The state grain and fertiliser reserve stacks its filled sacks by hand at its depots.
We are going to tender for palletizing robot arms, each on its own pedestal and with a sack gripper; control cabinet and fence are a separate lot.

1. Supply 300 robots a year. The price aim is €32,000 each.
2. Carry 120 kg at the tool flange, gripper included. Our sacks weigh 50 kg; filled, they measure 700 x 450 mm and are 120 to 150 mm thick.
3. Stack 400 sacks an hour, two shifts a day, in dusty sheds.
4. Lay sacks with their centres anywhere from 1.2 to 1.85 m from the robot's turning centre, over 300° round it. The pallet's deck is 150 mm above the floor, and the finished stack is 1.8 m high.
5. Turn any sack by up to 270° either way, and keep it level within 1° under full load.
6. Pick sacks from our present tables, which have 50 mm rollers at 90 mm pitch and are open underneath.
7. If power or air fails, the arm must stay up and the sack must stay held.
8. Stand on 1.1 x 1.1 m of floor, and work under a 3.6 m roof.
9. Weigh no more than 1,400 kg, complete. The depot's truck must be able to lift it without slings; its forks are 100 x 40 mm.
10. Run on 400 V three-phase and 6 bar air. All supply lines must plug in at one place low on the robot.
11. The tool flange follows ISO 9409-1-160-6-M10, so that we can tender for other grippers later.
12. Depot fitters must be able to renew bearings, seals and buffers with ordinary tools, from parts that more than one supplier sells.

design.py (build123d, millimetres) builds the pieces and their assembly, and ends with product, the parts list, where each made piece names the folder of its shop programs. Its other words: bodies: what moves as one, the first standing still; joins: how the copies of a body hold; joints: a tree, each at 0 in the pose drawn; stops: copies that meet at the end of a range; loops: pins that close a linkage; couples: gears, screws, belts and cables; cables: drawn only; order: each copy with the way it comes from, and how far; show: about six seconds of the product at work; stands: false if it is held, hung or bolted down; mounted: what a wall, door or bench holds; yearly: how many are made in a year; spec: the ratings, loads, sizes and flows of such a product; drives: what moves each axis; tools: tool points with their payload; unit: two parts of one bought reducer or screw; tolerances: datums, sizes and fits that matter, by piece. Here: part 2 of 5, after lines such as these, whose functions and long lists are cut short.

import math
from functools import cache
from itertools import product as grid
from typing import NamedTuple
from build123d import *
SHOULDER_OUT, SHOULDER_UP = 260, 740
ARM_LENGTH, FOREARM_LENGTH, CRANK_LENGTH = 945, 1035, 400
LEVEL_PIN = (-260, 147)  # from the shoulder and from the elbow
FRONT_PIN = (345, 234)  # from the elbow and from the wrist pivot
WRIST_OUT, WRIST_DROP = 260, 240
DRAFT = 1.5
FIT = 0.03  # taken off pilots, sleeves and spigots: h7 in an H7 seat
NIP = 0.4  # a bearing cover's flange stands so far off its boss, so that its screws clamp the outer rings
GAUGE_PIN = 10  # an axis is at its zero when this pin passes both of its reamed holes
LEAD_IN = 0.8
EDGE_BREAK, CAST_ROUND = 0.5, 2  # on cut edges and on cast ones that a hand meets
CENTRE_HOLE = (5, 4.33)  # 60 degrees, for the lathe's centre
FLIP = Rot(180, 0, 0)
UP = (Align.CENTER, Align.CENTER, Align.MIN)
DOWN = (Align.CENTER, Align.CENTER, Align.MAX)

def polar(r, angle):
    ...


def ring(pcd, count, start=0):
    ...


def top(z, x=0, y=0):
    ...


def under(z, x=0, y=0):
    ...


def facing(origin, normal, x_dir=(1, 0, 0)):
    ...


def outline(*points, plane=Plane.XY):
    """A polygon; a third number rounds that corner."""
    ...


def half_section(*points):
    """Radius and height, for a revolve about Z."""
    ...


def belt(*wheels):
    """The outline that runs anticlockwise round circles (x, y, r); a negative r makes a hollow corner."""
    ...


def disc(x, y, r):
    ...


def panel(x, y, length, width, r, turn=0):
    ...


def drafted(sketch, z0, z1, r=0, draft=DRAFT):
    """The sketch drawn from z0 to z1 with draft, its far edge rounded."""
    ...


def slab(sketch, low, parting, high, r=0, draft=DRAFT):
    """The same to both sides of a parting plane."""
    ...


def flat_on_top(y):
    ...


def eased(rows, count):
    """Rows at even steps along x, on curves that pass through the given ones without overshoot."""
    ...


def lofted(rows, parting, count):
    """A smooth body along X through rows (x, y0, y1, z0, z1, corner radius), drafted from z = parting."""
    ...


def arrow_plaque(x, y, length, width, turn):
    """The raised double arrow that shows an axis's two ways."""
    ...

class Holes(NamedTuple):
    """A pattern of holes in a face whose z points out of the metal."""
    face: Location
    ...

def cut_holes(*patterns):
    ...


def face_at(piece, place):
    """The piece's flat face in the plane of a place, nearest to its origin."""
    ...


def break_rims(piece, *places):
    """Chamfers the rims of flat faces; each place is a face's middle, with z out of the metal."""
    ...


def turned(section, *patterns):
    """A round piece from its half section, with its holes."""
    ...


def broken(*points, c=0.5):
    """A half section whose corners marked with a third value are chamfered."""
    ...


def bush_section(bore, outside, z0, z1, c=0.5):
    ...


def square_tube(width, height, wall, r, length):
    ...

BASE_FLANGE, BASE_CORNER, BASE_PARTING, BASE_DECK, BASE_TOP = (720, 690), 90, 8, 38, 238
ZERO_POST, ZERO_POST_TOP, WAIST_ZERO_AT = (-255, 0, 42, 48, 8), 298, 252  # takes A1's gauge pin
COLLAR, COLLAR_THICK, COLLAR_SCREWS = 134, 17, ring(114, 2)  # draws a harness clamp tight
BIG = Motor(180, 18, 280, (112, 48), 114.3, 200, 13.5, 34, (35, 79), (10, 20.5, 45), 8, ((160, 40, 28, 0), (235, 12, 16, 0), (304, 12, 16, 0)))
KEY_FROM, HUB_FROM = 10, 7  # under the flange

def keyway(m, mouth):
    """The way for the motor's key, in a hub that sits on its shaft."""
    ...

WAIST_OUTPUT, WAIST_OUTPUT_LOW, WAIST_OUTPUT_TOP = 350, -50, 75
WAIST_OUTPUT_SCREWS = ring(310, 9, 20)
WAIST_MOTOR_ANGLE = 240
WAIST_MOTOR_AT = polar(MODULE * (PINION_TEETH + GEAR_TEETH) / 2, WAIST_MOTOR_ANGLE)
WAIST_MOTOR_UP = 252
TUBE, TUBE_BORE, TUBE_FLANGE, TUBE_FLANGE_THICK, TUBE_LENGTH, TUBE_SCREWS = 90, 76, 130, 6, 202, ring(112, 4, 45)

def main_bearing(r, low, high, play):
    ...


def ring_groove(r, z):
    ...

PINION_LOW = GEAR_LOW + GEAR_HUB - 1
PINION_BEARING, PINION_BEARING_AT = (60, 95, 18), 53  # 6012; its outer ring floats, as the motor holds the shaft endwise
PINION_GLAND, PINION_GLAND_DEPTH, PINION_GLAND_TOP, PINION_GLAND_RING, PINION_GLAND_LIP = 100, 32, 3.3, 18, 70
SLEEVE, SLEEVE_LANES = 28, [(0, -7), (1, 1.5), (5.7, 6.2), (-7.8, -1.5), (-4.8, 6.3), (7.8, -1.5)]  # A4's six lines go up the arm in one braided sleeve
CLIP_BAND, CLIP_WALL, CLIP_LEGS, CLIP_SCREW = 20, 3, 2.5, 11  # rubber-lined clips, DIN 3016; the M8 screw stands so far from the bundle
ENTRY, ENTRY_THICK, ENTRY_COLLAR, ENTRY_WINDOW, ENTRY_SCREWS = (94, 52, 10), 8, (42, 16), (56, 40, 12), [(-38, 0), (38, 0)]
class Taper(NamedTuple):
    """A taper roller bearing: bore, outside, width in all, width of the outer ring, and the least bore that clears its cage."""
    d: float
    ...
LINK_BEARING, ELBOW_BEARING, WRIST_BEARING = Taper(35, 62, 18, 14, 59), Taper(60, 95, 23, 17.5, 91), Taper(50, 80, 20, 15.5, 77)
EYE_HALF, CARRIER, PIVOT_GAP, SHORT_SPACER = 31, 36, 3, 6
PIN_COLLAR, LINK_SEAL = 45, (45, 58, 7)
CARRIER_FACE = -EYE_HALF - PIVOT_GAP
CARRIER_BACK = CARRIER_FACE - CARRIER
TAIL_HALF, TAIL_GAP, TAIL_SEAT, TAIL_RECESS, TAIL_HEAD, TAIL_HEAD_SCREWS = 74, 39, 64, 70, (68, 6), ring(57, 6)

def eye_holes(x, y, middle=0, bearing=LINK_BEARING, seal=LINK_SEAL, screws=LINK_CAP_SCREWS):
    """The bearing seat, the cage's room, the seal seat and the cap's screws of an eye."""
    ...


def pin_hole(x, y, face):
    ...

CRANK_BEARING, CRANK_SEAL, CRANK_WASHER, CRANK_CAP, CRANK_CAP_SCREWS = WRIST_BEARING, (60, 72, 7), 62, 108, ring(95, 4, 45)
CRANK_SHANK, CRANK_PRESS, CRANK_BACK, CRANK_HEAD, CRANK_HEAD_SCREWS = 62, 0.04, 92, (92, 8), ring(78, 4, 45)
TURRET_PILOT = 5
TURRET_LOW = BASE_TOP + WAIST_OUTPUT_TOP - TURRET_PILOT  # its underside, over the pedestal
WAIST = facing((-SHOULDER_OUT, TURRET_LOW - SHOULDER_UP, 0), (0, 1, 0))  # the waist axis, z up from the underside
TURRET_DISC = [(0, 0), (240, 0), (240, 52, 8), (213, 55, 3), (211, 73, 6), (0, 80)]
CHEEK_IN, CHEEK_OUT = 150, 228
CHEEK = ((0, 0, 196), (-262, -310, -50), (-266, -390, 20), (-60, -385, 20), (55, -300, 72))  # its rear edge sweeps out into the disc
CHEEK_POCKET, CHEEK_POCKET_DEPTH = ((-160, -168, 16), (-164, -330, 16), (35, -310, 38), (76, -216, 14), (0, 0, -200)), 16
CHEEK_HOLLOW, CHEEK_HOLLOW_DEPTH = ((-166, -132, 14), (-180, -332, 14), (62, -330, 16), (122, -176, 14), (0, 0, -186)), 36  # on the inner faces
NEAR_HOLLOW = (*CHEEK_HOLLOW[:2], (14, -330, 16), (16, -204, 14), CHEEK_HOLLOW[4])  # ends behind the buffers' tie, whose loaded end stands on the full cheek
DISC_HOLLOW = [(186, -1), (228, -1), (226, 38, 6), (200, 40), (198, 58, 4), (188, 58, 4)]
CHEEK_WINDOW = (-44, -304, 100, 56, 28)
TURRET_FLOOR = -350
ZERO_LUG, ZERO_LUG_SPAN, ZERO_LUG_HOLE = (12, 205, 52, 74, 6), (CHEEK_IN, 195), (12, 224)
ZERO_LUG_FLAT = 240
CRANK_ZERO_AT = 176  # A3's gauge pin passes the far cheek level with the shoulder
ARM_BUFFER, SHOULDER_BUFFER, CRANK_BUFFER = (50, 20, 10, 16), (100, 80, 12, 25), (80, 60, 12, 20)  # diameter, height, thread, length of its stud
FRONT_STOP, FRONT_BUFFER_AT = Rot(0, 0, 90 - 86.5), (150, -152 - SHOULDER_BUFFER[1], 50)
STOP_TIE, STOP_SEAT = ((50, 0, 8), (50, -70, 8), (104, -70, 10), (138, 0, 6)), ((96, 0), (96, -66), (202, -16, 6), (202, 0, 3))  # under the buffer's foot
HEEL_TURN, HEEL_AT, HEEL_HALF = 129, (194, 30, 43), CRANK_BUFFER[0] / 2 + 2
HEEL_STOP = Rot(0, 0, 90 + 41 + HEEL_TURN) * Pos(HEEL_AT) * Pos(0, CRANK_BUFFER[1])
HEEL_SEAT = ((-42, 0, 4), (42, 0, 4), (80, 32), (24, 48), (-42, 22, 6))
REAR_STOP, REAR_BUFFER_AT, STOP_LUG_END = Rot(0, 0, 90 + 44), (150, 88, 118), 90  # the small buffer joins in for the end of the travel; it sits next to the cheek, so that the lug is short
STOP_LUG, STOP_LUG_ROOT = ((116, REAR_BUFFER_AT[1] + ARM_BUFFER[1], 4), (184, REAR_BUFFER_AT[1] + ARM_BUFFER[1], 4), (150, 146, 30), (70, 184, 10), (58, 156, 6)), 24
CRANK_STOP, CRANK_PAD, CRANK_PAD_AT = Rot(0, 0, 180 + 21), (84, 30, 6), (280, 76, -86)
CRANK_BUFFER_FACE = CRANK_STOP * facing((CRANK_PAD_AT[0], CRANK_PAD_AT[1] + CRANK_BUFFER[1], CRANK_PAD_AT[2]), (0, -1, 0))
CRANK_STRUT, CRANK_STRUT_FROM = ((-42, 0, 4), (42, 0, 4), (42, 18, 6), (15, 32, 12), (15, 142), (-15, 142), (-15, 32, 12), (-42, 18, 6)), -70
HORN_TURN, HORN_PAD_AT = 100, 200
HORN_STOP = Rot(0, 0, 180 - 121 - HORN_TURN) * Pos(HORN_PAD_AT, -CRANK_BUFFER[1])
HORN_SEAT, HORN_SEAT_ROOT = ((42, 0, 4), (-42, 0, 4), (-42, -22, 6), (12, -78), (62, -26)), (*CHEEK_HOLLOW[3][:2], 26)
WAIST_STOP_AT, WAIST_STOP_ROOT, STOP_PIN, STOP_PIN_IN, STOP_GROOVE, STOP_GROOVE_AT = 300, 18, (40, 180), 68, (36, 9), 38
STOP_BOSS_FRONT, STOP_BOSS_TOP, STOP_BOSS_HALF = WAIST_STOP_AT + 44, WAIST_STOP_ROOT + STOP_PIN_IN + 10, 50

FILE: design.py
STOP_BOSS = ((220, WAIST_STOP_ROOT), (STOP_BOSS_FRONT, WAIST_STOP_ROOT, 8), (STOP_BOSS_FRONT, STOP_BOSS_TOP, 8), (270, STOP_BOSS_TOP, 20), (220, 60))
STOP_SCREW, STOP_SCREW_AT = (8, 25), WAIST * facing((WAIST_STOP_AT + STOP_GROOVE[0] / 2, 0, WAIST_STOP_ROOT + STOP_GROOVE_AT), (1, 0, 0), (0, 1, 0))
STOP_PIN_SECTION = broken((0, STOP_PIN_IN - STOP_PIN[1]), ((STOP_PIN[0] - FIT) / 2, STOP_PIN_IN - STOP_PIN[1], 1), ((STOP_PIN[0] - FIT) / 2, STOP_PIN_IN, 1.5), (0, STOP_PIN_IN))
LEVEL_PLANE, LEVEL_BOSS = -194, 57  # the middle of the levelling link's two bearing eyes; the radius of the turret's
BRACKET = ((*LEVEL_PIN, 55), (-262, 10, -50), (-170, -50, 20), (-60, 160, 25), (-150, 378, -200))
BRACKET_POCKET = ((-198, 152, 10), (-208, 116, 10), (-186, 86, 10), (-146, 154, 10))
MOUNT_TOP, MOUNT_THICK, MOUNT_NECK = BASE_TOP + WAIST_MOTOR_UP - TURRET_LOW, 26, 132
MOUNT = WAIST * top(MOUNT_TOP, *WAIST_MOTOR_AT)
PINION_WAY, PINION_WAY_FLOOR = 70, 16  # the floor keeps the face over the waist's O-ring whole
PINION_SEAT_DEPTH = WAIST_MOTOR_UP - PINION_LOW - PINION_BEARING_AT + 4
GEAR_ROOM, GEAR_ROOM_HEIGHT = 264, 50
POCKET_PAD, POCKET_PAD_AT, POCKET_PAD_OUT = (330, 52), (7, 26), 243
POCKET_SCREWS = [(-135, -10), (0, -10), (135, -10)]
POCKET_FACES = [WAIST * facing((POCKET_PAD_AT[0], side * POCKET_PAD_OUT, POCKET_PAD_AT[1]), (0, side, 0), (-side, 0, 0)) for side in (-1, 1)]
WAIST_MARK = (-245, 0, 50, 56, 6)
FILL_TURN, FILL_AT, FILL_BOSS, FILL_SEAT, FILL_ROOM = 166, 153, (36, 94), 90, (145, 0, 40, 20, 8)  # the gear room's port; a pocket of that room reaches under its boss
FILL_PORT = polar(FILL_AT, FILL_TURN)
NECK_VENT = MOUNT * facing((-MOUNT_NECK / 2, 0, -PINION_GLAND_DEPTH - 8), (-1, 0, 0), (0, 1, 0))  # the highest port: the air leaves here, so that grease rises through the pinion's bearing to its seal
CLAMP_SEAT, CLAMP_TURN = WAIST * top(WAIST_OUTPUT_LOW + TUBE_LENGTH + BASE_TOP - TURRET_LOW), 145  # level with the cable tube's mouth
CASE, CASE_FLANGE, CASE_SEAT, CASE_SCREWS = 280, 325, 190, ring(304, 16, 11.25)
TURRET_HOLES = {
    "pilot": Holes(WAIST * under(0), [(0, 0)], WAIST_OUTPUT, TURRET_PILOT, "bore"),
    "tube": Holes(WAIST * under(GEAR_ROOM_HEIGHT), [(0, 0)], TUBE, 34, "bore", True),
    "output": Holes(WAIST * under(TURRET_PILOT), [(x, -y) for x, y in WAIST_OUTPUT_SCREWS], 16, 30, "tap"),
    "motor pilot": Holes(MOUNT, [(0, 0)], BIG.pilot, 5, "bore"),
    "gland": Holes(MOUNT * top(-5), [(0, 0)], PINION_GLAND, PINION_GLAND_DEPTH - 5, "bore"),
    "bearing": Holes(MOUNT * top(-PINION_GLAND_DEPTH), [(0, 0)], PINION_BEARING[1], PINION_SEAT_DEPTH - PINION_GLAND_DEPTH, "bore"),
    "motor": Holes(MOUNT, ring(BIG.pcd, 4, 45), 12, MOUNT_THICK, "tap", True),
    "fill seat": Holes(WAIST * top(FILL_BOSS[1]), [FILL_PORT], 22, FILL_BOSS[1] - FILL_SEAT, "spot"),
    "fill": Holes(WAIST * top(FILL_SEAT), [FILL_PORT], 12, 16, "tap", fine=1.5),
    "grease way": Holes(WAIST * top(FILL_SEAT), [FILL_PORT], 8, FILL_SEAT - GEAR_ROOM_HEIGHT, through=True),
    "vent": Holes(NECK_VENT, [(0, 0)], 12, (MOUNT_NECK - PINION_BEARING[1]) / 2 + 1, "tap", True, fine=1.5),
    "collar": Holes(CLAMP_SEAT * Rot(0, 0, CLAMP_TURN), COLLAR_SCREWS, 8, 20, "tap"),
    "A1 zero": Holes(WAIST * under(0), [(-WAIST_ZERO_AT, 0)], GAUGE_PIN, 26, "ream", True),
    "A2 zero": Holes(top(ZERO_LUG_SPAN[1]), [ZERO_LUG_HOLE], GAUGE_PIN, ZERO_LUG_SPAN[1] - CHEEK_IN, "ream", True),
    "A3 zero way": Holes(under(-CHEEK_OUT), [(-CRANK_ZERO_AT, 0)], 16, CHEEK_OUT - CASE_SEAT, "spot"),
    "A3 zero": Holes(under(-CASE_SEAT), [(-CRANK_ZERO_AT, 0)], GAUGE_PIN, CASE_SEAT - CHEEK_IN, "ream", True),
    "stop pin": Holes(WAIST * under(WAIST_STOP_ROOT), [(WAIST_STOP_AT, 0)], STOP_PIN[0], STOP_PIN_IN, "bore"),
    "stop screw": Holes(STOP_SCREW_AT * top(STOP_SCREW[1] + 1), [(0, 0)], STOP_SCREW[0], STOP_SCREW[1] + 1, "tap", True),
    "shoulder buffer": Holes(FRONT_STOP * facing(FRONT_BUFFER_AT, (0, 1, 0)), [(0, 0)], SHOULDER_BUFFER[2], SHOULDER_BUFFER[3] + 2, "tap"),
    "crank buffer": Holes(CRANK_BUFFER_FACE, [(0, 0)], CRANK_BUFFER[2], CRANK_BUFFER[3] + 2, "tap"),
    "horn buffer": Holes(HORN_STOP * facing((0, 0, CRANK_PAD_AT[2]), (0, 1, 0)), [(0, 0)], CRANK_BUFFER[2], CRANK_BUFFER[3] + 2, "tap"),
    "heel buffer": Holes(HEEL_STOP * facing((0, 0, 0), (0, -1, 0)), [(0, 0)], CRANK_BUFFER[2], CRANK_BUFFER[3] + 2, "tap"),
    **{f"{side} {name}": holes for side, way, pad in zip(("near", "far"), (Pos(), FLIP), POCKET_FACES) for name, holes in {
        "recess": Holes(way * top(CHEEK_OUT), [(0, 0)], CASE_FLANGE + 1, CHEEK_OUT - CASE_SEAT, "spot"),
        "seat": Holes(way * top(CASE_SEAT), [(0, 0)], CASE, CASE_SEAT - CHEEK_IN, "bore", True),
        "case": Holes(way * top(CASE_SEAT), CASE_SCREWS, 12, 26, "tap"),
        "pocket": Holes(pad, POCKET_SCREWS, 12, 22, "tap")}.items()},
    **dict(zip(("eye", "eye cage", "eye seal", "eye screws"), eye_holes(*LEVEL_PIN, LEVEL_PLANE)))}


@cache
def turret_skin(stock=0):
    with BuildPart() as skin:
        add(slab(belt(*CHEEK), -CHEEK_OUT, 0, CHEEK_OUT, 9, 1))
        with Locations((0, TURRET_FLOOR)):
            Box(600, 700, 2 * CHEEK_IN, align=(Align.CENTER, Align.MIN, Align.CENTER), mode=Mode.SUBTRACT)
        for way, hollow in ((1, NEAR_HOLLOW), (-1, CHEEK_HOLLOW)):
            add(drafted(belt(*CHEEK_POCKET), way * (CHEEK_OUT + 1), way * (CHEEK_OUT - CHEEK_POCKET_DEPTH), 4, 8), mode=Mode.SUBTRACT)
            add(drafted(panel(*ZERO_LUG), way * ZERO_LUG_SPAN[0], way * ZERO_LUG_SPAN[1], 3))
            add(drafted(panel(*CHEEK_WINDOW), way * (CHEEK_OUT + 1), way * (CHEEK_IN - 1), 0, 1), mode=Mode.SUBTRACT)
            add(drafted(belt(*hollow), way * (CHEEK_IN - 1), way * (CHEEK_IN + CHEEK_HOLLOW_DEPTH), 6, 4), mode=Mode.SUBTRACT)
        flat_on_top(ZERO_LUG_FLAT)
        tie = FRONT_STOP * Pos(0, FRONT_BUFFER_AT[1])
        extrude(tie * outline(*STOP_TIE), CHEEK_IN + CHEEK_HOLLOW_DEPTH + 2, both=True)
        extrude(tie * top(FRONT_BUFFER_AT[2]) * outline(*STOP_SEAT), SHOULDER_BUFFER[0] / 2 + 2, both=True)
        extrude(HEEL_STOP * outline(*HEEL_SEAT), HEEL_HALF, both=True)
        strut, strut_end = CRANK_STOP * Pos(CRANK_PAD_AT[0], CRANK_PAD_AT[1] + CRANK_BUFFER[1]), -CHEEK_IN - 4
        extrude(strut * top(strut_end) * outline(*CRANK_STRUT), CRANK_STRUT_FROM - strut_end)
        extrude(strut * top(CRANK_STRUT_FROM) * outline(*CRANK_STRUT[:3], CRANK_STRUT[3][:2], CRANK_STRUT[-2][:2], CRANK_STRUT[-1]), CRANK_PAD_AT[2] + CRANK_BUFFER[0] / 2 + 2 - CRANK_STRUT_FROM)
        seat_end = CRANK_PAD_AT[2] + CRANK_BUFFER[0] / 2 + 2
        extrude(HORN_STOP * top(seat_end) * outline(*HORN_SEAT), seat_end + CHEEK_IN + CHEEK_HOLLOW_DEPTH + 2, dir=(0, 0, -1))
        extrude(top(-CHEEK_IN) * disc(*HORN_SEAT_ROOT), -CHEEK_HOLLOW_DEPTH - 2)
        extrude(REAR_STOP * top(STOP_LUG_END) * outline(*STOP_LUG), CHEEK_IN + STOP_LUG_ROOT - STOP_LUG_END)
        add(slab(Pos(WAIST.position) * outline(*STOP_BOSS), -STOP_BOSS_HALF, 0, STOP_BOSS_HALF, 3))
        add(drafted(belt(*BRACKET), LEVEL_PLANE + EYE_HALF - 3, LEVEL_PLANE - EYE_HALF + 3, 4))
        add(drafted(belt(*BRACKET_POCKET), LEVEL_PLANE + EYE_HALF, LEVEL_PLANE + 8, 4, 6), mode=Mode.SUBTRACT)
        add(drafted(disc(*LEVEL_PIN, LEVEL_BOSS), LEVEL_PLANE + EYE_HALF + stock, LEVEL_PLANE - EYE_HALF, 3))
        revolve(WAIST * half_section(*TURRET_DISC), Axis(WAIST.position, (0, 1, 0)))
        pad = panel(POCKET_PAD_AT[0] - SHOULDER_OUT, WAIST.position.Y + POCKET_PAD_AT[1], POCKET_PAD[0] + 8, POCKET_PAD[1] + 8, 12)
        add(slab(pad, -POCKET_PAD_OUT - stock, 0, POCKET_PAD_OUT + stock, 0, 1))
        add(slab(panel(WAIST.position.X + WAIST_MARK[0], WAIST.position.Y + 8, WAIST_MARK[2], 34, WAIST_MARK[4]), -WAIST_MARK[3] / 2, 0, WAIST_MARK[3] / 2, 3))
        with Locations(WAIST):
            Box(700, 600, 40, align=DOWN, mode=Mode.SUBTRACT)
        revolve(WAIST * Rot(0, 0, WAIST_MOTOR_ANGLE + 26) * half_section(*DISC_HOLLOW), Axis(WAIST.position, (0, 1, 0)), 308, mode=Mode.SUBTRACT)
        with Locations(MOUNT):
            Cylinder(MOUNT_NECK / 2, MOUNT_TOP - 40, align=DOWN)
        with Locations(CLAMP_SEAT):
            Cylinder(COLLAR / 2 + 3, 10, align=DOWN)
        with Locations(WAIST * top(FILL_BOSS[1], *FILL_PORT)):
            Cylinder(FILL_BOSS[0] / 2, 24, align=DOWN)
        extrude(WAIST * Rot(0, 0, FILL_TURN) * top(PINION_WAY_FLOOR) * panel(*FILL_ROOM), GEAR_ROOM_HEIGHT - PINION_WAY_FLOOR, mode=Mode.SUBTRACT)
        extrude(MOUNT * top(stock) * panel(0, 0, BIG.frame + 2, BIG.frame + 2, 14), -MOUNT_THICK - stock)
        with Locations(MOUNT * top(stock)):
            Cylinder(PINION_WAY / 2, MOUNT_TOP - PINION_WAY_FLOOR + stock, align=DOWN, mode=Mode.SUBTRACT)
        with Locations(WAIST):
            Cylinder(GEAR_ROOM / 2, GEAR_ROOM_HEIGHT, align=UP, mode=Mode.SUBTRACT)
    return skin.part


def make_turret():
    with BuildPart() as turret:
        add(turret_skin())
        break_rims(turret, TURRET_HOLES["eye"].face)
        cut_holes(*TURRET_HOLES.values())
    return turret.part


def make_stop_pin():
    with BuildPart() as pin:
        revolve(half_section(*STOP_PIN_SECTION), Axis.Z)
        with BuildSketch(Plane.XY.offset(STOP_GROOVE_AT)):
            Circle(STOP_PIN[0] / 2)
            Circle(STOP_GROOVE[0] / 2, mode=Mode.SUBTRACT)
        extrude(amount=STOP_GROOVE[1] / 2, both=True, mode=Mode.SUBTRACT)
    return pin.part


POCKET_TUBE, POCKET_LENGTH, POCKET_MIDDLE = (120, 80, 4, 8), 340, 64
POCKET_PLATE, POCKET_PLATE_THICK, POCKET_PLATE_LOW = (340, 120), 8, -26


def make_pocket_tube():
    with BuildPart() as tube:
        add(square_tube(*POCKET_TUBE, POCKET_LENGTH))
        chamfer(tube.faces().filter_by(Plane.XY).edges(), EDGE_BREAK)
    return tube.part


def make_pocket_plate():
    with BuildPart() as plate:
        with BuildSketch():
            with Locations((0, POCKET_PLATE_LOW + POCKET_PLATE[1] / 2)):
                RectangleRounded(*POCKET_PLATE, 8)
            with Locations(*POCKET_SCREWS):
                Circle(13.5 / 2, mode=Mode.SUBTRACT)
        extrude(amount=POCKET_PLATE_THICK)
        break_rims(plate, top(POCKET_PLATE_THICK), under(0))
    return plate.part


# ---------------------------------------------------------------- shoulder drives; z outward from the arm's middle plane
OUTPUT_FACE, OUTPUT, OUTPUT_PILOT, OUTPUT_BACK, OUTPUT_SCREWS, OUTPUT_SCREW_SEAT = 105, 236, 120, 213, ring(186, 12), 196  # twelve M16 of class 12.9 hold 16 kN m by friction
OUTPUT_DOWEL, OUTPUT_DOWEL_TURN = (16, 40), 15  # a diamond pin with its lands along the bolt circle: the pilot centres, and the pin only clocks
OUTPUT_DOWEL_AT = [polar(186 / 2, OUTPUT_DOWEL_TURN)]
OUTPUT_DOWEL_HOLE = Holes(top(OUTPUT_FACE), OUTPUT_DOWEL_AT, OUTPUT_DOWEL[0], OUTPUT_DOWEL[1] / 2, "ream")
OUTPUT_SOCKET = Holes(under(OUTPUT_FACE), [(x, -y) for x, y in OUTPUT_DOWEL_AT], OUTPUT_DOWEL[0], OUTPUT_DOWEL[1] / 2 + 2, "bore")
OUTPUT_SOCKET_POSITION = 0.15  # the zone for the reducer's own hole, as ordered
ZERO_BOSS, ZERO_BOSS_TOP = 17, 125  # on lower arm and crank, for the gauge pin
CASE_BACK, CASE_SPIGOT, CASE_SPIGOT_TOP = 215, 256, 225
MOTOR_FACE, PLATE_BOSS = 265, 135
INPUT_HUB, INPUT_SHANK, INPUT_LOW = 55, 40, 156
SHOULDER_SEAL, SHOULDER_SEAL_AT = (55, 72, 8), 244
SHOULDER_REDUCTION = 159
GREASE_PORTS = ring(220, 2, 90)
MOTOR_PLATE_SECTION = broken((CASE_SPIGOT / 2, CASE_BACK, 1.5), (CASE_FLANGE / 2, CASE_BACK, 0.5), (CASE_FLANGE / 2, CHEEK_OUT, 1), (PLATE_BOSS + 3, CHEEK_OUT), (PLATE_BOSS, CHEEK_OUT + 3),
                             (PLATE_BOSS - 3, MOTOR_FACE, 4), (BIG.pilot / 2, MOTOR_FACE, LEAD_IN), (BIG.pilot / 2, MOTOR_FACE - 5), (SHOULDER_SEAL[1] / 2, MOTOR_FACE - 5, LEAD_IN),
                             (SHOULDER_SEAL[1] / 2, SHOULDER_SEAL_AT), (31, SHOULDER_SEAL_AT), (31, 230), (CASE_SPIGOT / 2, 230))
MOTOR_PLATE_HOLES = [Holes(top(CHEEK_OUT), CASE_SCREWS, 13.5, CHEEK_OUT - CASE_BACK, through=True), Holes(top(MOTOR_FACE), ring(BIG.pcd, 4, 45), 12, 20, "tap"),
                     Holes(top(MOTOR_FACE), GREASE_PORTS, 12, MOTOR_FACE - 230, "tap", True, fine=1.5)]


def make_motor_plate():
    return turned(MOTOR_PLATE_SECTION, *MOTOR_PLATE_HOLES)


def make_shoulder_reducer_case():
    body, spigot, low = (CASE - FIT) / 2, (CASE_SPIGOT - FIT) / 2, OUTPUT_FACE + 7
    section = broken((body, low, 1), (body, CASE_SEAT), (CASE_FLANGE / 2, CASE_SEAT), (CASE_FLANGE / 2, CASE_BACK), (spigot, CASE_BACK), *ring_groove(spigot, CASE_BACK + 5),
                     (spigot, CASE_SPIGOT_TOP, 1), (OUTPUT / 2 + 0.05, CASE_SPIGOT_TOP), *main_bearing(OUTPUT / 2, low, OUTPUT_BACK, 0.05)[-2::-1])
    return turned(section, Holes(top(CASE_BACK), CASE_SCREWS, 13.5, CASE_BACK - CASE_SEAT, through=True))


def make_shoulder_reducer_output():
    pilot, shaft_end = (OUTPUT_PILOT - FIT) / 2, MOTOR_FACE - BIG.shaft[1]
    section = broken((0, OUTPUT_FACE - 6), (pilot, OUTPUT_FACE - 6, 1), (pilot, OUTPUT_FACE), (OUTPUT / 2, OUTPUT_FACE, 1), *main_bearing(OUTPUT / 2, OUTPUT_FACE + 7, OUTPUT_BACK, 0)[1:],
                     (INPUT_HUB / 2 + 1, OUTPUT_BACK), (INPUT_HUB / 2 + 1, shaft_end - 10), (INPUT_SHANK / 2 + 0.5, shaft_end - 10), (INPUT_SHANK / 2 + 0.5, INPUT_LOW - 12), (0, INPUT_LOW - 12))
    return turned(section, Holes(top(OUTPUT_BACK), OUTPUT_SCREWS, 17.5, OUTPUT_BACK - OUTPUT_FACE, through=True, sink=(26, OUTPUT_BACK - OUTPUT_SCREW_SEAT)), OUTPUT_SOCKET)


def input_gear(m, hub, shank, low):
    """A reducer's input gear, in the motor's coordinates."""
    end, bore, hole = -m.shaft[1], m.shaft[0] / 2, m.end_thread * 0.55
    with BuildPart() as gear:
        revolve(half_section(*broken((hole, low), (shank / 2, low, 1), (shank / 2, end - 8), (hub / 2, end - 8, 2), (hub / 2, -HUB_FROM), (bore, -HUB_FROM, LEAD_IN), (bore, end), (hole, end))), Axis.Z)
        keyway(m, -HUB_FROM)
    return gear.part


def make_shoulder_reducer_input():
    return input_gear(BIG, INPUT_HUB, INPUT_SHANK, INPUT_LOW - MOTOR_FACE)


# ---------------------------------------------------------------- elbow and wrist shafts; z = 0 in the arm's middle plane
class Axle(NamedTuple):
    bearing: Taper
    seal: tuple  # its bore is the shaft's land and the ears' bore
    boss: float  # half width of the forearm's boss
    gland: float
    gland_screws: tuple  # thread, pitch circle
    ear: tuple  # inner and outer face
    head: tuple  # diameter, thickness
    head_screws: tuple
    cap: tuple  # diameter, height
    nut: tuple  # pitch, outside, thickness
    nut_at: float
    lock: tuple  # the tab washer: outside, thickness, width of its inner tab

    @property
    def cone_end(self):
        return self.boss - 8

    @property
    def back(self):
        return self.cone_end - self.bearing.width

    @property
    def cup_end(self):
        return self.back + self.bearing.cup

    @property
    def gland_ring(self):
        return ring(self.gland_screws[1], 4, 45)

    @property
    def head_ring(self):
        return ring(self.head_screws[1], 6)

    @property
    def cap_ring(self):
        return ring(self.cap[0] - 10, 6, 30)


GLAND_THICK, CAP_NOTCH, TAB_SLOT = 10, (10, 5), (18, 8, 3)  # the slot: length, width, depth
TRIANGLE_PLANE, TRIANGLE_HALF = -194, 34
TRIANGLE_CONE_END = SHORT_SPACER / 2 + ELBOW_BEARING.width
ELBOW = Axle(ELBOW_BEARING, (70, 85, 8), 70, 138, (6, 118), (83, 148), (102, 8), (6, 86), (130, 20), (2, 80, 11), TRIANGLE_PLANE - TRIANGLE_CONE_END, (86, 1.5, 7))
WRIST = Axle(WRIST_BEARING, (60, 72, 8), 58, 116, (5, 99), (71, 108), (86, 7), (5, 73), (110, 18), (1.5, 70, 11), -109, (74, 1.25, 6))


def shaft_section(a):
    r, land, end = (a.bearing.d - 0.01) / 2, (a.seal[0] - FIT) / 2, a.nut_at - a.nut[2] - 2
    return broken((0, end + CENTRE_HOLE[1]), (CENTRE_HOLE[0] / 2, end), (r, end, 1.5), (r, a.cone_end), (land, a.cone_end, 1.5), (land, a.ear[1]), (a.head[0] / 2, a.ear[1], 0.5), (a.head[0] / 2, a.ear[1] + a.head[1], 0.5), (0, a.ear[1] + a.head[1]))


def shaft_holes(a):
    return [Holes(top(a.ear[1] + a.head[1]), a.head_ring, round(1.1 * a.head_screws[0], 1), a.head[1], through=True)]


def tab_slot(a):
    """The middle of the floor of the tab washer's slot, on the shaft's end."""
    return facing((a.bearing.d / 2 - TAB_SLOT[2], 0, shaft_section(a)[1][1]), (1, 0, 0), (0, 0, 1))


def joint_shaft(a):
    with BuildPart() as shaft:
        revolve(half_section(*shaft_section(a)), Axis.Z)
        extrude(tab_slot(a) * panel(0, 0, 2 * TAB_SLOT[0], TAB_SLOT[1], TAB_SLOT[1] / 2), TAB_SLOT[2], mode=Mode.SUBTRACT)
        cut_holes(*shaft_holes(a))
    return shaft.part


def sleeve_section(a, end):
    return bush_section(a.bearing.d, a.seal[0] - FIT, end, -a.cone_end, LEAD_IN)


def spacer_section(a, half):
    return bush_section(a.bearing.outside - 10, a.bearing.outside - 0.1, -half, half)


def gland_rim(a, lift=0):
    """z = 0 on the boss's face."""
    r, low = (a.bearing.outside - FIT) / 2, a.cup_end - a.boss
    return [(a.bearing.cage / 2, low), (r, low, 0.3), (r, lift), (a.gland / 2, lift), (a.gland / 2, GLAND_THICK, 1)]


def gland_section(a):
    floor, lip = GLAND_THICK - a.seal[2] - 0.5, a.seal[0] / 2 + 3
    return broken(*gland_rim(a), (a.seal[1] / 2, GLAND_THICK, 0.5), (a.seal[1] / 2, floor), (lip, floor), (lip, -3), (a.bearing.cage / 2, -3))


def gland_holes(a):
    m = a.gland_screws[0]
    return [Holes(top(GLAND_THICK), a.gland_ring, round(1.1 * m, 1), GLAND_THICK, through=True, sink=(round(2.24 * m, 1),))]


def cap_section(a):
    """z = 0 on the ear's face."""
    inside = a.head[0] / 2 + 1
    return broken((0, a.cap[1] - 3), (inside, a.cap[1] - 3), (inside, 0, 0.5), (a.cap[0] / 2, 0), (a.cap[0] / 2, a.cap[1], 1.5), (0, a.cap[1]))


def cap_holes(a):
    return [Holes(top(a.cap[1]), a.cap_ring, 4.5, a.cap[1], through=True)]


def shaft_cap(a):
    with BuildPart() as cap:
        revolve(half_section(*cap_section(a)), Axis.Z)
        with BuildSketch(Plane.XY.offset(a.cap[1])):
            with PolarLocations(a.cap[0] / 2, 6, 30):
                SlotCenterToCenter(10, CAP_NOTCH[0])
        extrude(amount=-CAP_NOTCH[1], mode=Mode.SUBTRACT)
        cut_holes(*cap_holes(a))
    return cap.part


def boss_holes(a, x, half, middle=0, short=0):
    """The through bore of a bearing boss with a lead-in at each end, and the glands' screws on both its faces; the far face is short."""
    m = a.gland_screws[0]
    faces = top(middle + half, x), under(middle - half + short, x)
    return [Holes(face, [(0, 0)], a.bearing.outside, 2 * half - short, "bore", True) for face in faces] + [Holes(face, a.gland_ring, m, 2.5 * m, "tap") for face in faces]


def ear_holes(a, x):
    m = a.head_screws[0]
    faces = top(a.ear[1], x), under(-a.ear[1], x)
    return [*(Holes(face, [(0, 0)], a.seal[0], 2 * a.ear[1], "bore", True) for face in faces), Holes(faces[0], a.head_ring, m, 2.5 * m, "tap"), Holes(faces[0], a.cap_ring, 4, 12, "tap")]


ELBOW_SLEEVE_END = TRIANGLE_PLANE + TRIANGLE_CONE_END
TRIANGLE_CAP_SECTION = broken(*gland_rim(ELBOW, NIP), (0, GLAND_THICK), (0, GLAND_THICK - 3), (ELBOW_BEARING.cage / 2, GLAND_THICK - 3))


def make_elbow_shaft():
    return joint_shaft(ELBOW)


def make_wrist_shaft():
    return joint_shaft(WRIST)


def make_elbow_sleeve():
    return turned(sleeve_section(ELBOW, ELBOW_SLEEVE_END))


def make_wrist_sleeve():
    return turned(sleeve_section(WRIST, WRIST.nut_at))


def make_elbow_spacer():
    return turned(spacer_section(ELBOW, ELBOW.back))


def make_triangle_spacer():
    return turned(spacer_section(ELBOW, SHORT_SPACER / 2))


def make_wrist_spacer():
    return turned(spacer_section(WRIST, WRIST.back))


def make_elbow_gland():
    return turned(gland_section(ELBOW), *gland_holes(ELBOW))


def make_wrist_gland():
    return turned(gland_section(WRIST), *gland_holes(WRIST))


def make_triangle_cap():
    return turned(TRIANGLE_CAP_SECTION, *gland_holes(ELBOW))


def make_elbow_cap():
    return shaft_cap(ELBOW)


def make_wrist_cap():
    return shaft_cap(WRIST)


# ---------------------------------------------------------------- lower arm; x from the shoulder to the elbow, y rearward, z toward the near side
ARM_PARTING, ARM_HUB, ARM_HUB_SPAN, ARM_EAR = 50, 152, (-4, 102), 81
ARM_ROWS = [(0, -138, 112, 3, 98, 14), (110, -150, 90, 2, 98, 14), (200, -153, 78, -2, 98, 14), (340, -153, 74, -28, 98, 14), (490, -149, 73, -60, 98, 14),
            (600, -141, 74, -76, 98, 14), (750, -118, 77, -104, 121, 14), (850, -97, 78, -130, 136, 14), (ARM_LENGTH, -73, 73, -140, 140, 14)]
ARM_ROOM_ROWS = [(60, -105, 84, 16, 68, 8), (200, -140, 65, 12, 85, 8), (340, -140, 61, -15, 85, 8), (490, -136, 60, -47, 85, 8), (600, -128, 61, -62, 84, 8),
                 (750, -104, 63, -74, 76, 8), (850, -82, 63, -74, 74, 8)]
ARM_HUB_ROOM, ARM_HUB_WALL, ARM_HUB_OPENING = (134, 11, 72), 72, 150
ARM_RIB_ROWS = [(765, -11, 11, 30, 128, 6), (885, -18, 18, 30, 146, 6)]
ARM_ARROW = (280, -37, 140, 46, 90)
BUFFER_AT, BUFFER_SLOPE = (741, 74), 32.5  # the forearm's tail meets the buffer just past the controller's limit
BUFFER_FACE = Pos(*BUFFER_AT, 0) * Rot(0, 0, -BUFFER_SLOPE) * facing((0, 0, 0), (0, 1, 0))
BUFFER_ALONG = 3  # from there down the slope to the buffer's middle
FORK_LIP = ((30, -6, 6), (-46, -18, 18), (BUFFER_ALONG, -14, 14))  # along the buffer's slope: the rear wall ends in a round lip, on which the harness slides; it is thick enough for the buffer's stud
# The fold is drawn in the forearm's x and y, turned to where its underside meets the buffer, 1.5 degrees past the controller's limit.
FOLDED, FOLD_BUFFER_AT = Pos(ARM_LENGTH, 0) * Rot(0, 0, 180 + 23.5), (370, -13 - ARM_BUFFER[1], 0)

FOLD_RELIEF, FOLD_RELIEF_HALF, FOLD_RIB = (160, 480), 69, (64, 32, 8)
FOLD_BACKING, FOLD_RUN_OUT = (415, FOLD_BUFFER_AT[1], 60, 28, 6), (365, 300)  # so that the relief leaves no feather edge on the front wall or the far one
# The harness's clips sit on the hub and inside the near wall, where a hand reaches through a window in the far one
ARM_CLIP_AT, ARM_CLIP_PAD, ARM_WINDOW = (340, -20, 76), (0, -12, 40, 70, 8), (340, -14, 110, 76, 38)
ARM_CLIPS = [Rot(0, 0, 166) * facing((108, 0, ARM_HUB_SPAN[0]), (0, 0, -1)), facing(ARM_CLIP_AT, (0, 0, -1))]
ARM_STRIKE_WALL = (FRONT_BUFFER_AT[0], -140, SHOULDER_BUFFER[0] + 40, 28, 12)  # the front wall is thicker where it meets its buffer
ARM_BUFFERS = [facing(REAR_BUFFER_AT, (0, *polar(1, DRAFT))), FOLDED * facing(FOLD_BUFFER_AT, (0, 1, 0)), BUFFER_FACE * Pos(BUFFER_ALONG, 0)]
REAR_SEAT = REAR_BUFFER_AT[1] + (REAR_BUFFER_AT[2] - ARM_PARTING) * math.tan(math.radians(DRAFT))
REAR_BOSS, REAR_BOSS_TOP = ((118, REAR_SEAT, 3), (154, 10, 6), (184, 10, 6), (184, REAR_SEAT, 4)), CHEEK_IN - 6  # carries the rear buffer, beside the reducer's case
HEEL = ((42, 0, 6), (-47, 0, 8), (-66, 26, 6), (-92, -116, 6), (-56, -86, 20), (42, -22, 12))  # from the middle of the face that meets the buffer
ARM_ZERO_AT = (ZERO_LUG_HOLE[1], -ZERO_LUG_HOLE[0])
BUFFER_BOSS = ((660, 60), (800, 60), (800, 104), (722, 104, 8))
ARM_HOLES = [Holes(top(OUTPUT_FACE), [(0, 0)], OUTPUT_PILOT, OUTPUT_FACE - ARM_HUB_WALL, "bore", True), Holes(top(OUTPUT_FACE), OUTPUT_SCREWS, 16, OUTPUT_FACE - ARM_HUB_WALL + 4, "tap", True),
             *ear_holes(ELBOW, ARM_LENGTH), OUTPUT_DOWEL_HOLE, Holes(top(ZERO_BOSS_TOP), [ARM_ZERO_AT], GAUGE_PIN, 15, "ream"),
             *[Holes(place, [(0, 0)], ARM_BUFFER[2], ARM_BUFFER[3] + 2, "tap") for place in ARM_BUFFERS],
             *[Holes(place, [(0, -SLEEVE / 2 - CLIP_SCREW)], 8, depth, "tap", through) for place, depth, through in zip(ARM_CLIPS, (ARM_HUB_ROOM[1] - ARM_HUB_SPAN[0], 12), (True, False))]]


@cache
def arm_skin(stock=0):
    with BuildPart() as skin:
        add(lofted(ARM_ROWS, ARM_PARTING, 22))
        add(slab(disc(0, 0, ARM_HUB), ARM_HUB_SPAN[0], ARM_PARTING, ARM_HUB_SPAN[1], 10))
        add(drafted(disc(0, 0, OUTPUT / 2 + 4), ARM_HUB_SPAN[1] - 1, OUTPUT_FACE + stock, 0, 10))
        add(slab(disc(ARM_LENGTH, 0, ARM_EAR), -ELBOW.ear[1], ARM_PARTING, ELBOW.ear[1], 6, 1))
        if stock:
            add(drafted(disc(ARM_LENGTH, 0, ARM_EAR - 9), ELBOW.ear[1] - 1, ELBOW.ear[1] + stock, 0, 10))
        add(lofted(ARM_RIB_ROWS, ARM_PARTING, 2))
        add(slab(outline(*BUFFER_BOSS), -32, ARM_PARTING, ARM_PARTING + 6, 0))
        add(drafted(disc(*ARM_ZERO_AT, ZERO_BOSS), 95, ZERO_BOSS_TOP, 2, 3))
        add(slab(outline(*REAR_BOSS), ARM_PARTING - 10, ARM_PARTING, REAR_BOSS_TOP))
        add(slab(Rot(0, 0, HEEL_TURN) * Pos(*HEEL_AT[:2]) * outline(*HEEL), HEEL_AT[2] - HEEL_HALF, ARM_PARTING, HEEL_AT[2] + HEEL_HALF, 3))
        extrude(Pos(0, 0, 95) * arrow_plaque(*ARM_ARROW), 5)
    return skin.part


@cache
def arm_fork():
    """The gap between the ears; its rear slope carries the buffer."""
    on_slope = lambda s: (BUFFER_AT[0] + s * math.cos(math.radians(BUFFER_SLOPE)), BUFFER_AT[1] - s * math.sin(math.radians(BUFFER_SLOPE)))
    with BuildPart() as gap:
        extrude(Pos(0, 0, -ELBOW.ear[0]) * outline((715, -175), (1060, -175), (1060, 125), on_slope(-87), on_slope(75), (810, -40)), 2 * ELBOW.ear[0])
        extrude(FOLDED * outline(*[(FOLD_RELIEF[k], y) for k, y in ((0, FOLD_BUFFER_AT[1]), (1, FOLD_BUFFER_AT[1]), (1, 20), (0, 80))]), FOLD_RELIEF_HALF, both=True)
        extrude(FOLDED * outline((FOLD_RUN_OUT[0], FOLD_BUFFER_AT[1], 30), (FOLD_RELIEF[1], FOLD_BUFFER_AT[1]), (FOLD_RELIEF[1], 20), (FOLD_RUN_OUT[1], 20)), ELBOW.ear[0], dir=(0, 0, -1))
    return gap.part


@cache
def arm_room():
    with BuildPart() as room:
        add(lofted(ARM_ROOM_ROWS, ARM_PARTING, 14))
        add(slab(disc(0, 0, ARM_HUB_ROOM[0]), ARM_HUB_ROOM[1], ARM_PARTING - 5, ARM_HUB_ROOM[2], 8))
        add(drafted(disc(0, 0, ARM_HUB_OPENING / 2), ARM_HUB_ROOM[1] + 5, -40))  # the harness goes in here
        extrude(FOLDED * panel(FOLD_BUFFER_AT[0], FOLD_BUFFER_AT[1], FOLD_RIB[0], 2 * FOLD_RIB[1], FOLD_RIB[2]), 100, both=True, mode=Mode.SUBTRACT)
        extrude(FOLDED * panel(*FOLD_BACKING), 100, both=True, mode=Mode.SUBTRACT)
        extrude(Pos(*BUFFER_AT) * Rot(0, 0, -BUFFER_SLOPE) * belt(*FORK_LIP), 100, both=True, mode=Mode.SUBTRACT)
        extrude(ARM_CLIPS[1] * panel(*ARM_CLIP_PAD), -20, mode=Mode.SUBTRACT)
        extrude(panel(*ARM_STRIKE_WALL), 100, mode=Mode.SUBTRACT)
        add(drafted(panel(*ARM_WINDOW), 10, -70))
    return room.part


def make_lower_arm():
    with BuildPart() as arm:
        add(arm_skin())
        add(arm_fork(), mode=Mode.SUBTRACT)
        add(arm_room(), mode=Mode.SUBTRACT)
        cut_holes(*ARM_HOLES)
    return arm.part


# ---------------------------------------------------------------- crank; x toward its pin, z outward to the far reducer
CRANK_HUB, CRANK_PARTING, CRANK_BOSS = 126, 66, 50
CRANK_ARM, CRANK_ARM_SPAN = ((0, 0, 112), (CRANK_LENGTH, 0, 56), (102, 129, -30), (*polar(214, HORN_TURN - 7), 23), (*polar(154, HORN_TURN + 10), -30)), (48, CRANK_BACK)
CRANK_POCKET = ((236, 0, 42), (295, 0, 34))
CRANK_HOLES = [Holes(top(OUTPUT_FACE), [(0, 0)], OUTPUT_PILOT, OUTPUT_FACE - CRANK_ARM_SPAN[0], "bore", True), Holes(top(OUTPUT_FACE), OUTPUT_SCREWS, 16, 34, "tap"), OUTPUT_DOWEL_HOLE,
               Holes(top(ZERO_BOSS_TOP), [(CRANK_ZERO_AT, 0)], GAUGE_PIN, 15, "ream"), Holes(top(CRANK_BACK, CRANK_LENGTH), [(0, 0)], CRANK_SHANK, CRANK_BACK + CARRIER_FACE, "bore", True),
               Holes(top(CRANK_BACK, CRANK_LENGTH), CRANK_HEAD_SCREWS, 6, 15, "tap")]


@cache
def crank_skin(stock=0):
    with BuildPart() as skin:
        add(slab(belt(*CRANK_ARM), CRANK_ARM_SPAN[0], CRANK_PARTING, CRANK_ARM_SPAN[1], 6))
        add(slab(disc(0, 0, CRANK_HUB), CRANK_ARM_SPAN[0] + 4, CRANK_PARTING, OUTPUT_FACE + stock))
        add(slab(disc(CRANK_LENGTH, 0, CRANK_BOSS), -CARRIER_FACE, CRANK_PARTING, CRANK_BACK + stock))
        add(drafted(disc(CRANK_ZERO_AT, 0, ZERO_BOSS), CRANK_BACK - 2, ZERO_BOSS_TOP, 2, 3))
        for face, floor in zip(CRANK_ARM_SPAN, (CRANK_PARTING - 6, CRANK_PARTING + 8)):
            add(drafted(belt(*CRANK_POCKET), face + math.copysign(1, face - floor), floor, 4, 8), mode=Mode.SUBTRACT)
        for pad in (panel(CRANK_PAD_AT[0], CRANK_PAD[1] / 2 - CRANK_PAD_AT[1], *CRANK_PAD), Rot(0, 0, HORN_TURN) * panel(HORN_PAD_AT, -CRANK_PAD[1] / 2, *CRANK_PAD)):
            add(slab(pad, CRANK_ARM_SPAN[0] - 2, CRANK_PARTING, ZERO_BOSS_TOP, 3, 1))  # meets one of A3's buffers
    return skin.part


def make_crank():
    with BuildPart() as crank:
        add(crank_skin())
        cut_holes(*CRANK_HOLES)
    return crank.part


# ---------------------------------------------------------------- the three links; x from pin to pin, y toward the bow
class Link(NamedTuple):
    length: float
    bow: float
    width: float
    thick: float
    eye: float  # radius
    eye_half: float
    pockets: tuple  # from, to
    rim: float = 9
    web: float = 12
    boss: float = 0  # the radius of a round pad on each rib

    @property
    def ribs(self):
        between = [(before[1] + after[0]) / 2 for before, after in zip(self.pockets, self.pockets[1:])]
        return [(x, round(4 * self.bow * x * (self.length - x) / self.length ** 2)) for x in between]


DRIVE_LINK = Link(ARM_LENGTH, 103, 78, 54, 55, EYE_HALF, ((105, 320), (356, 592), (629, 857)), 11, 30)  # the drive's peak, 64 kN, gives 175 MPa at its crown
LEVEL_LINK = Link(ARM_LENGTH, 120, 56, 32, 50, CARRIER / 2, ((68, 288), (328, 597), (635, 860)))
FRONT_LINK = Link(FOREARM_LENGTH, 0, 50, 34, 50, EYE_HALF, ((80, 230), (270, 455), (497, 680), (724, 910)), boss=27)
LINK_BLEND, LINK_BOSS_RISE = 70, 2
DRIVE_LINK_HOLES = eye_holes(0, 0, 0, CRANK_BEARING, CRANK_SEAL, CRANK_CAP_SCREWS) + eye_holes(ARM_LENGTH, 0)
FRONT_LINK_HOLES = eye_holes(0, 0) + eye_holes(FOREARM_LENGTH, 0)
LEVEL_LINK_HOLES = [pin_hole(x, 0, CARRIER / 2) for x in (0, ARM_LENGTH)]


def link_band(link, width):
    with BuildSketch() as band:
        with BuildLine(mode=Mode.PRIVATE) as spine:
            ThreePointArc((0, 0), (link.length / 2, link.bow), (link.length, 0)) if link.bow else Line((0, 0), (link.length, 0))
        if link.bow:
            SlotArc(spine.edge(), width)
        else:
            SlotCenterPoint((link.length / 2, 0), (0, 0), width)
    return band.sketch


@cache
def link_skin(link, stock=0):
    with BuildSketch() as side:
        add(link_band(link, link.width))
        with Locations((0, 0), (link.length, 0)):
            Circle(link.eye - 2)
        fillet([v for v in side.vertices() if 10 < v.X < link.length - 10 and abs(v.Y) > 1], LINK_BLEND)
    with BuildPart() as skin:
        add(slab(side.sketch, -link.thick / 2, 0, link.thick / 2, 3, 2))
        for start, end in link.pockets:
            with BuildSketch(mode=Mode.PRIVATE) as pocket:
                add(link_band(link, link.width - 2 * link.rim))
                with Locations(((start + end) / 2, 0)):
                    Rectangle(end - start, 400, mode=Mode.INTERSECT)
                fillet(pocket.vertices(), 8)
            for way in (1, -1):
                add(drafted(pocket.sketch, way * (link.thick / 2 + 1), way * link.web / 2, 3, 6), mode=Mode.SUBTRACT)
        for rib in link.ribs * bool(link.boss):
            add(slab(disc(*rib, link.boss), -link.thick / 2 - LINK_BOSS_RISE, 0, link.thick / 2 + LINK_BOSS_RISE, 1.5, 2))
        for x in (0, link.length):
            add(slab(disc(x, 0, link.eye), -link.eye_half - stock, 0, link.eye_half + stock))
    return skin.part


def link_casting(link, patterns):
    with BuildPart() as casting:
        add(link_skin(link))
        break_rims(casting, *[face for x in (0, link.length) for face in (top(link.eye_half, x), under(-link.eye_half, x))])
        cut_holes(*patterns)
    return casting.part


def make_drive_link():
    return link_casting(DRIVE_LINK, DRIVE_LINK_HOLES)


def make_levelling_link():
    return link_casting(LEVEL_LINK, LEVEL_LINK_HOLES)


def make_front_link():
    return link_casting(FRONT_LINK, FRONT_LINK_HOLES)


# ---------------------------------------------------------------- triangle; x forward, y up from the elbow, z toward the near side
FRONT_PLANE = -146  # the middle of the front link; it passes outside the wrist's far ear and cap, also while A3 is on its buffer
FRONT_CARRIER = (FRONT_PLANE + CARRIER_BACK, FRONT_PLANE + CARRIER_FACE)
TRIANGLE_PARTING, TRIANGLE_SPAN, TRIANGLE_HUB = -194, (-208, -180), 74
TRIANGLE_PLATE = ((0, 0, 68), (*FRONT_PIN, 42), (*LEVEL_PIN, 48), (-165, -30, -92))
TRIANGLE_WINDOWS = (((40, 100, 16), (195, 190, 14), (40, 170, 16)), ((-32, 100, 16), (-32, 160, 16), (-130, 146, 14)))
TRIANGLE_HOLES = [*boss_holes(ELBOW, 0, TRIANGLE_HALF, TRIANGLE_PLANE), *eye_holes(*LEVEL_PIN, LEVEL_PLANE), pin_hole(*FRONT_PIN, FRONT_CARRIER[1])]


@cache
def triangle_skin(stock=0):
    with BuildPart() as skin:
        add(slab(belt(*TRIANGLE_PLATE), TRIANGLE_SPAN[0], TRIANGLE_PARTING, TRIANGLE_SPAN[1], 5))
        for window, face in grid(TRIANGLE_WINDOWS, TRIANGLE_SPAN):
            add(drafted(belt(*window), TRIANGLE_PARTING, face + math.copysign(1, face - TRIANGLE_PARTING), 0, -3), mode=Mode.SUBTRACT)
        fillet([edge for z in TRIANGLE_SPAN for edge in face_at(skin.part, top(z)).inner_wires().edges()], CAST_ROUND)
        for (x, y, r), low, high in (((0, 0, TRIANGLE_HUB), TRIANGLE_PLANE - TRIANGLE_HALF, TRIANGLE_PLANE + TRIANGLE_HALF),
                                     ((*LEVEL_PIN, 54), LEVEL_PLANE - EYE_HALF, LEVEL_PLANE + EYE_HALF), ((*FRONT_PIN, 47), FRONT_CARRIER[0] - 8, FRONT_CARRIER[1])):
            add(slab(disc(x, y, r), low - stock, TRIANGLE_PARTING, high + stock))
    return skin.part


TRIANGLE_WASHER_SEAT = Holes(under(FRONT_CARRIER[0] - 8, *FRONT_PIN), [(0, 0)], 60, 8, "spot")
TRIANGLE_RIMS = {way: [face(TRIANGLE_PLANE + way * TRIANGLE_HALF), face(LEVEL_PLANE + way * EYE_HALF, *LEVEL_PIN)] + [TRIANGLE_WASHER_SEAT.face] * (way < 0) for way, face in ((1, top), (-1, under))}


def make_triangle():
    with BuildPart() as triangle:
        add(triangle_skin())
        break_rims(triangle, *sum(TRIANGLE_RIMS.values(), []))
        cut_holes(*TRIANGLE_HOLES, TRIANGLE_WASHER_SEAT)
    return triangle.part


# ---------------------------------------------------------------- forearm; x from the elbow to the wrist, y up, z toward the near side
FOREARM_SIDE, FOREARM_WALL, FOREARM_INSIDE = 66, 10, 51
FOREARM_PROFILE = [(-CRANK_LENGTH, -54, 57, 71), (-363, -38, 84, 71), (-320, -10, 109, 71), (-237, 4, 154, 72), (-173, 8, 180, 71), (-121, 9, 193, 67), (-51, 4, 198, 66), (56, -5, 193, 66),
                   (167, -8, 178, 66), (281, -9, 157, 66), (402, -15, 143, 66), (526, -23, 127, 66), (700, -37, 100, 66), (860, -49, 76, 66), (950, -55, 62, 59), (FOREARM_LENGTH, -56, 56, 53)]  # x, bottom, top, half width
FOREARM_HOLLOW = (-290, 950)
TAIL_EAR, ELBOW_BOSS, NOSE = 60, 73, 62
FOREARM_POCKET, FOREARM_POCKET_DEPTH = ((345, 70, 60), (900, 10, 41)), 5
FOREARM_WINDOW = (505, 46, 126, 60, 30, -6)
# The harness comes up through an opening under the tail and passes over the elbow's boss, which keeps it to 88 mm radius when the arm folds.
HARNESS_IN, HARNESS_OPENING, HARNESS_DRUM = facing((-112, 3, 0), (0, -1, 0)), (126, 60, 22), ELBOW_BOSS + 1
HARNESS_OUT = under(FOREARM_POCKET_DEPTH - FOREARM_SIDE, 850, 14)  # in the far side, clear of the wrist's motor
FOREARM_CLIP = top(-FOREARM_INSIDE, 400, 75) * Rot(0, 0, -8)  # inside the far wall, in reach of the window; it is screwed from outside
FOREARM_CLIP_SCREW = FOREARM_CLIP * under(FOREARM_POCKET_DEPTH + FOREARM_INSIDE - FOREARM_SIDE, 0, -SLEEVE / 2 - CLIP_SCREW)
MARK_AT, MARK, MARK_CORNER, MARK_THICK, MARK_SCREWS = (80, 104), (60, 44), 4, 20, [(-17, 10), (17, 10)]
FOREARM_LOBE, FOREARM_ARROW, WINDOW_FLARE = ((-98, 50, 27), (-87, 10, 8), (0, 0, -ELBOW_BOSS - 5), (-59, 65, 8)), (162, 84, 92, 40, 90), 4
TAIL_FORK = ((-490, -100), (-285, -100), (-335, 0), (-335, 130), (-490, 130))
FOREARM_HOLES = {
    "elbow": boss_holes(ELBOW, 0, ELBOW.boss, short=NIP) + [Holes(top(ELBOW.boss, *MARK_AT), MARK_SCREWS, 6, 12, "tap")],
    "nose": boss_holes(WRIST, FOREARM_LENGTH, WRIST.boss, short=NIP),
    "harness": [Holes(HARNESS_OUT, ENTRY_SCREWS, 6, FOREARM_SIDE - FOREARM_POCKET_DEPTH - FOREARM_INSIDE + 1, "tap", True), Holes(FOREARM_CLIP_SCREW, [(0, 0)], 9, FOREARM_WALL + 2, through=True)],
    "tail": [*[Holes(face, [(0, 0)], TAIL_RECESS, TAIL_HALF - TAIL_SEAT, "spot", sink=(TAIL_RECESS + 2 * LEAD_IN,)) for face in (top(TAIL_HALF, -CRANK_LENGTH), under(-TAIL_HALF, -CRANK_LENGTH))],
             Holes(top(TAIL_SEAT, -CRANK_LENGTH), [(0, 0)], PIN_COLLAR, 2 * TAIL_SEAT, "bore", True)],
    "tail screws": [Holes(top(TAIL_SEAT, -CRANK_LENGTH), TAIL_HEAD_SCREWS, 5, 13, "tap")]}


@cache
def forearm_skin(stock=0):
    with BuildPart() as skin:
        add(lofted([(x, low, high, -half, half, 12) for x, low, high, half in FOREARM_PROFILE], 0, 40))
        add(slab(disc(-CRANK_LENGTH, 0, TAIL_EAR + 1), -TAIL_HALF, 0, TAIL_HALF, 9))
        add(slab(disc(0, 0, ELBOW_BOSS), NIP - ELBOW.boss - stock, 0, ELBOW.boss + stock))
        add(slab(disc(FOREARM_LENGTH, 0, NOSE), NIP - WRIST.boss - stock, 0, WRIST.boss + stock))
        for way in (1, -1):
            add(drafted(belt(*FOREARM_POCKET), way * (FOREARM_SIDE + 2), way * (FOREARM_SIDE - FOREARM_POCKET_DEPTH), 3, 20), mode=Mode.SUBTRACT)
        add(drafted(panel(*MARK_AT, MARK[0] + 6, MARK[1] + 6, 8), FOREARM_SIDE - 2, ELBOW.boss + stock, 0, 10))
        add(drafted(belt(*FOREARM_LOBE), FOREARM_SIDE - 3, FOREARM_SIDE + 10, 3, 10))
        x, y, length, width, r, turn = FOREARM_WINDOW
        extrude(top(FOREARM_SIDE - FOREARM_POCKET_DEPTH + 1) * panel(x, y, length + 2 * WINDOW_FLARE + 4, width + 2 * WINDOW_FLARE + 4, r + WINDOW_FLARE + 2, turn), -WINDOW_FLARE - 2, taper=45, mode=Mode.SUBTRACT)
        extrude(Pos(0, 0, FOREARM_SIDE - 3) * arrow_plaque(*FOREARM_ARROW), 5)
    return skin.part


@cache
def forearm_room():
    rows = [(x, low + FOREARM_WALL, high - FOREARM_WALL - 1, -min(half - FOREARM_WALL, FOREARM_INSIDE), min(half - FOREARM_WALL, FOREARM_INSIDE), 8)
            for x, low, high, half in eased(FOREARM_PROFILE, 80) if FOREARM_HOLLOW[0] < x < FOREARM_HOLLOW[1]]
    with BuildPart() as room:
        add(lofted(rows, 0, 24))
        extrude(HARNESS_IN * top(-30) * panel(0, 0, *HARNESS_OPENING), 70)
        Cylinder(HARNESS_DRUM, 2 * FOREARM_SIDE, mode=Mode.SUBTRACT)
        for way in (1, -1):
            add(drafted(panel(*FOREARM_WINDOW), way * (FOREARM_INSIDE - 10), way * (FOREARM_SIDE + 30), 0, 2))
        extrude(HARNESS_OUT * top(-20) * panel(0, 0, *ENTRY_WINDOW), 50, taper=2)
    return room.part


@cache
def tail_fork():
    return slab(outline(*TAIL_FORK), -TAIL_GAP, 0, TAIL_GAP)


def make_forearm():
    with BuildPart() as forearm:
        add(forearm_skin())
        add(forearm_room(), mode=Mode.SUBTRACT)
        add(tail_fork(), mode=Mode.SUBTRACT)
        cut_holes(*sum(FOREARM_HOLES.values(), []))
    return forearm.part


MARK_HOLES = [Holes(top(MARK_THICK), MARK_SCREWS, 6.6, MARK_THICK, through=True), Holes(top(MARK_THICK), [(0, -8)], 8, MARK_THICK, "ream", True)]


def make_mastering_block():  # holds the laser tracker's target when the arm is calibrated
    with BuildPart() as block:
        extrude(panel(0, 0, *MARK, MARK_CORNER), MARK_THICK)
        cut_holes(*MARK_HOLES)
    return block.part


# ---------------------------------------------------------------- wrist; x forward, y up from the pivot, z toward the near side
A4 = facing((WRIST_OUT, 0, 0), (0, 1, 0))  # z up along the flange's axis
BARREL_LOW, WRIST_DECK, WRIST_MOTOR_FACE, WRIST_WALL, WRIST_EAR = -178, -68, -60, 104, 62
BARREL = [(105, -113, 4), (125, -111, 4), (125, -99, 4), (116, -98, 4), (115, -78, 6), (0, -72)]
WRIST_SIDE = ((0, 0, 58), (150, -86, 16), (250, -86, 16), (236, -56, 26))
WRIST_FORK = ((-100, -140), (70, -140), (112, WRIST_DECK), (300, WRIST_DECK), (300, 100), (-100, 100))
WRIST_LUG = ((225, -85, 18), (310, -85, 18), (*FRONT_PIN, 44), (228, 126, -50), (205, -30, 18))
WRIST_LUG_PARTING = FRONT_CARRIER[1] - 8
WRIST_LUG_FLAT = 45  # a jack bears on this while the barrel is milled
WRIST_LUG_POCKET = ((242, -64, 14), (292, -66, 14), (327, 135, 14), (232, -32, 14))
# The lug's near face slopes from under the link's eye to the far wall, and its pocket's floor follows; a knee rounds it into that wall's top
WRIST_HAUNCH, HAUNCH_BLEND, HAUNCH_WALL = ((165, FRONT_CARRIER[1] - 3), (30, -80)), 50, 24  # y and z of its toe and its head
WRIST_KNEE = ((134, 2, 6), (236, -44, 6), (232, 12, 6), (178, 59, -60))
WRIST_PILOT, WRIST_ROOM, WRIST_ROOM_TOP, WRIST_CASE_SCREWS = 160, 140, -88, ring(182, 16, 11.25)
WRIST_SEAL, WRIST_SEAL_DEPTH, WRIST_INPUT_WAY = (35, 52, 7), 22, 42
BRACKET_SCREWS = [(178, -32), (178, -56)]
WRIST_PORTS = [A4 * Rot(0, 0, turn) * facing((r, 0, z), (1, 0, 0), (0, 1, 0)) for turn, r, z in ((0, 115.5, -90), (150, BARREL[0][0], -135))]  # grease: under the roof, and over the reducer; it drains through the flange
STAY_PAD, STAY_FROM, STAY_SCREWS = (WRIST_OUT, -146, 44, 50, 6), 108, [(0, -134), (0, -158)]  # on the barrel's far side, for the stay of the hoses' drum
WRIST_ENTRY = under(-WRIST_WALL, 130, -43)  # the harness comes in through the far wall
BARREL_CLIP_AT = (22.5, -130)  # turn, height
BARREL_CLIP = A4 * Rot(0, 0, BARREL_CLIP_AT[0]) * facing((BARREL[0][0], 0, BARREL_CLIP_AT[1]), (1, 0, 0), (0, 1, 0))
A4_GAUGE, A4_GAUGE_AT = 6, (-165, -217)  # A4 is at its zero when a gauge's two pins enter barrel and flange
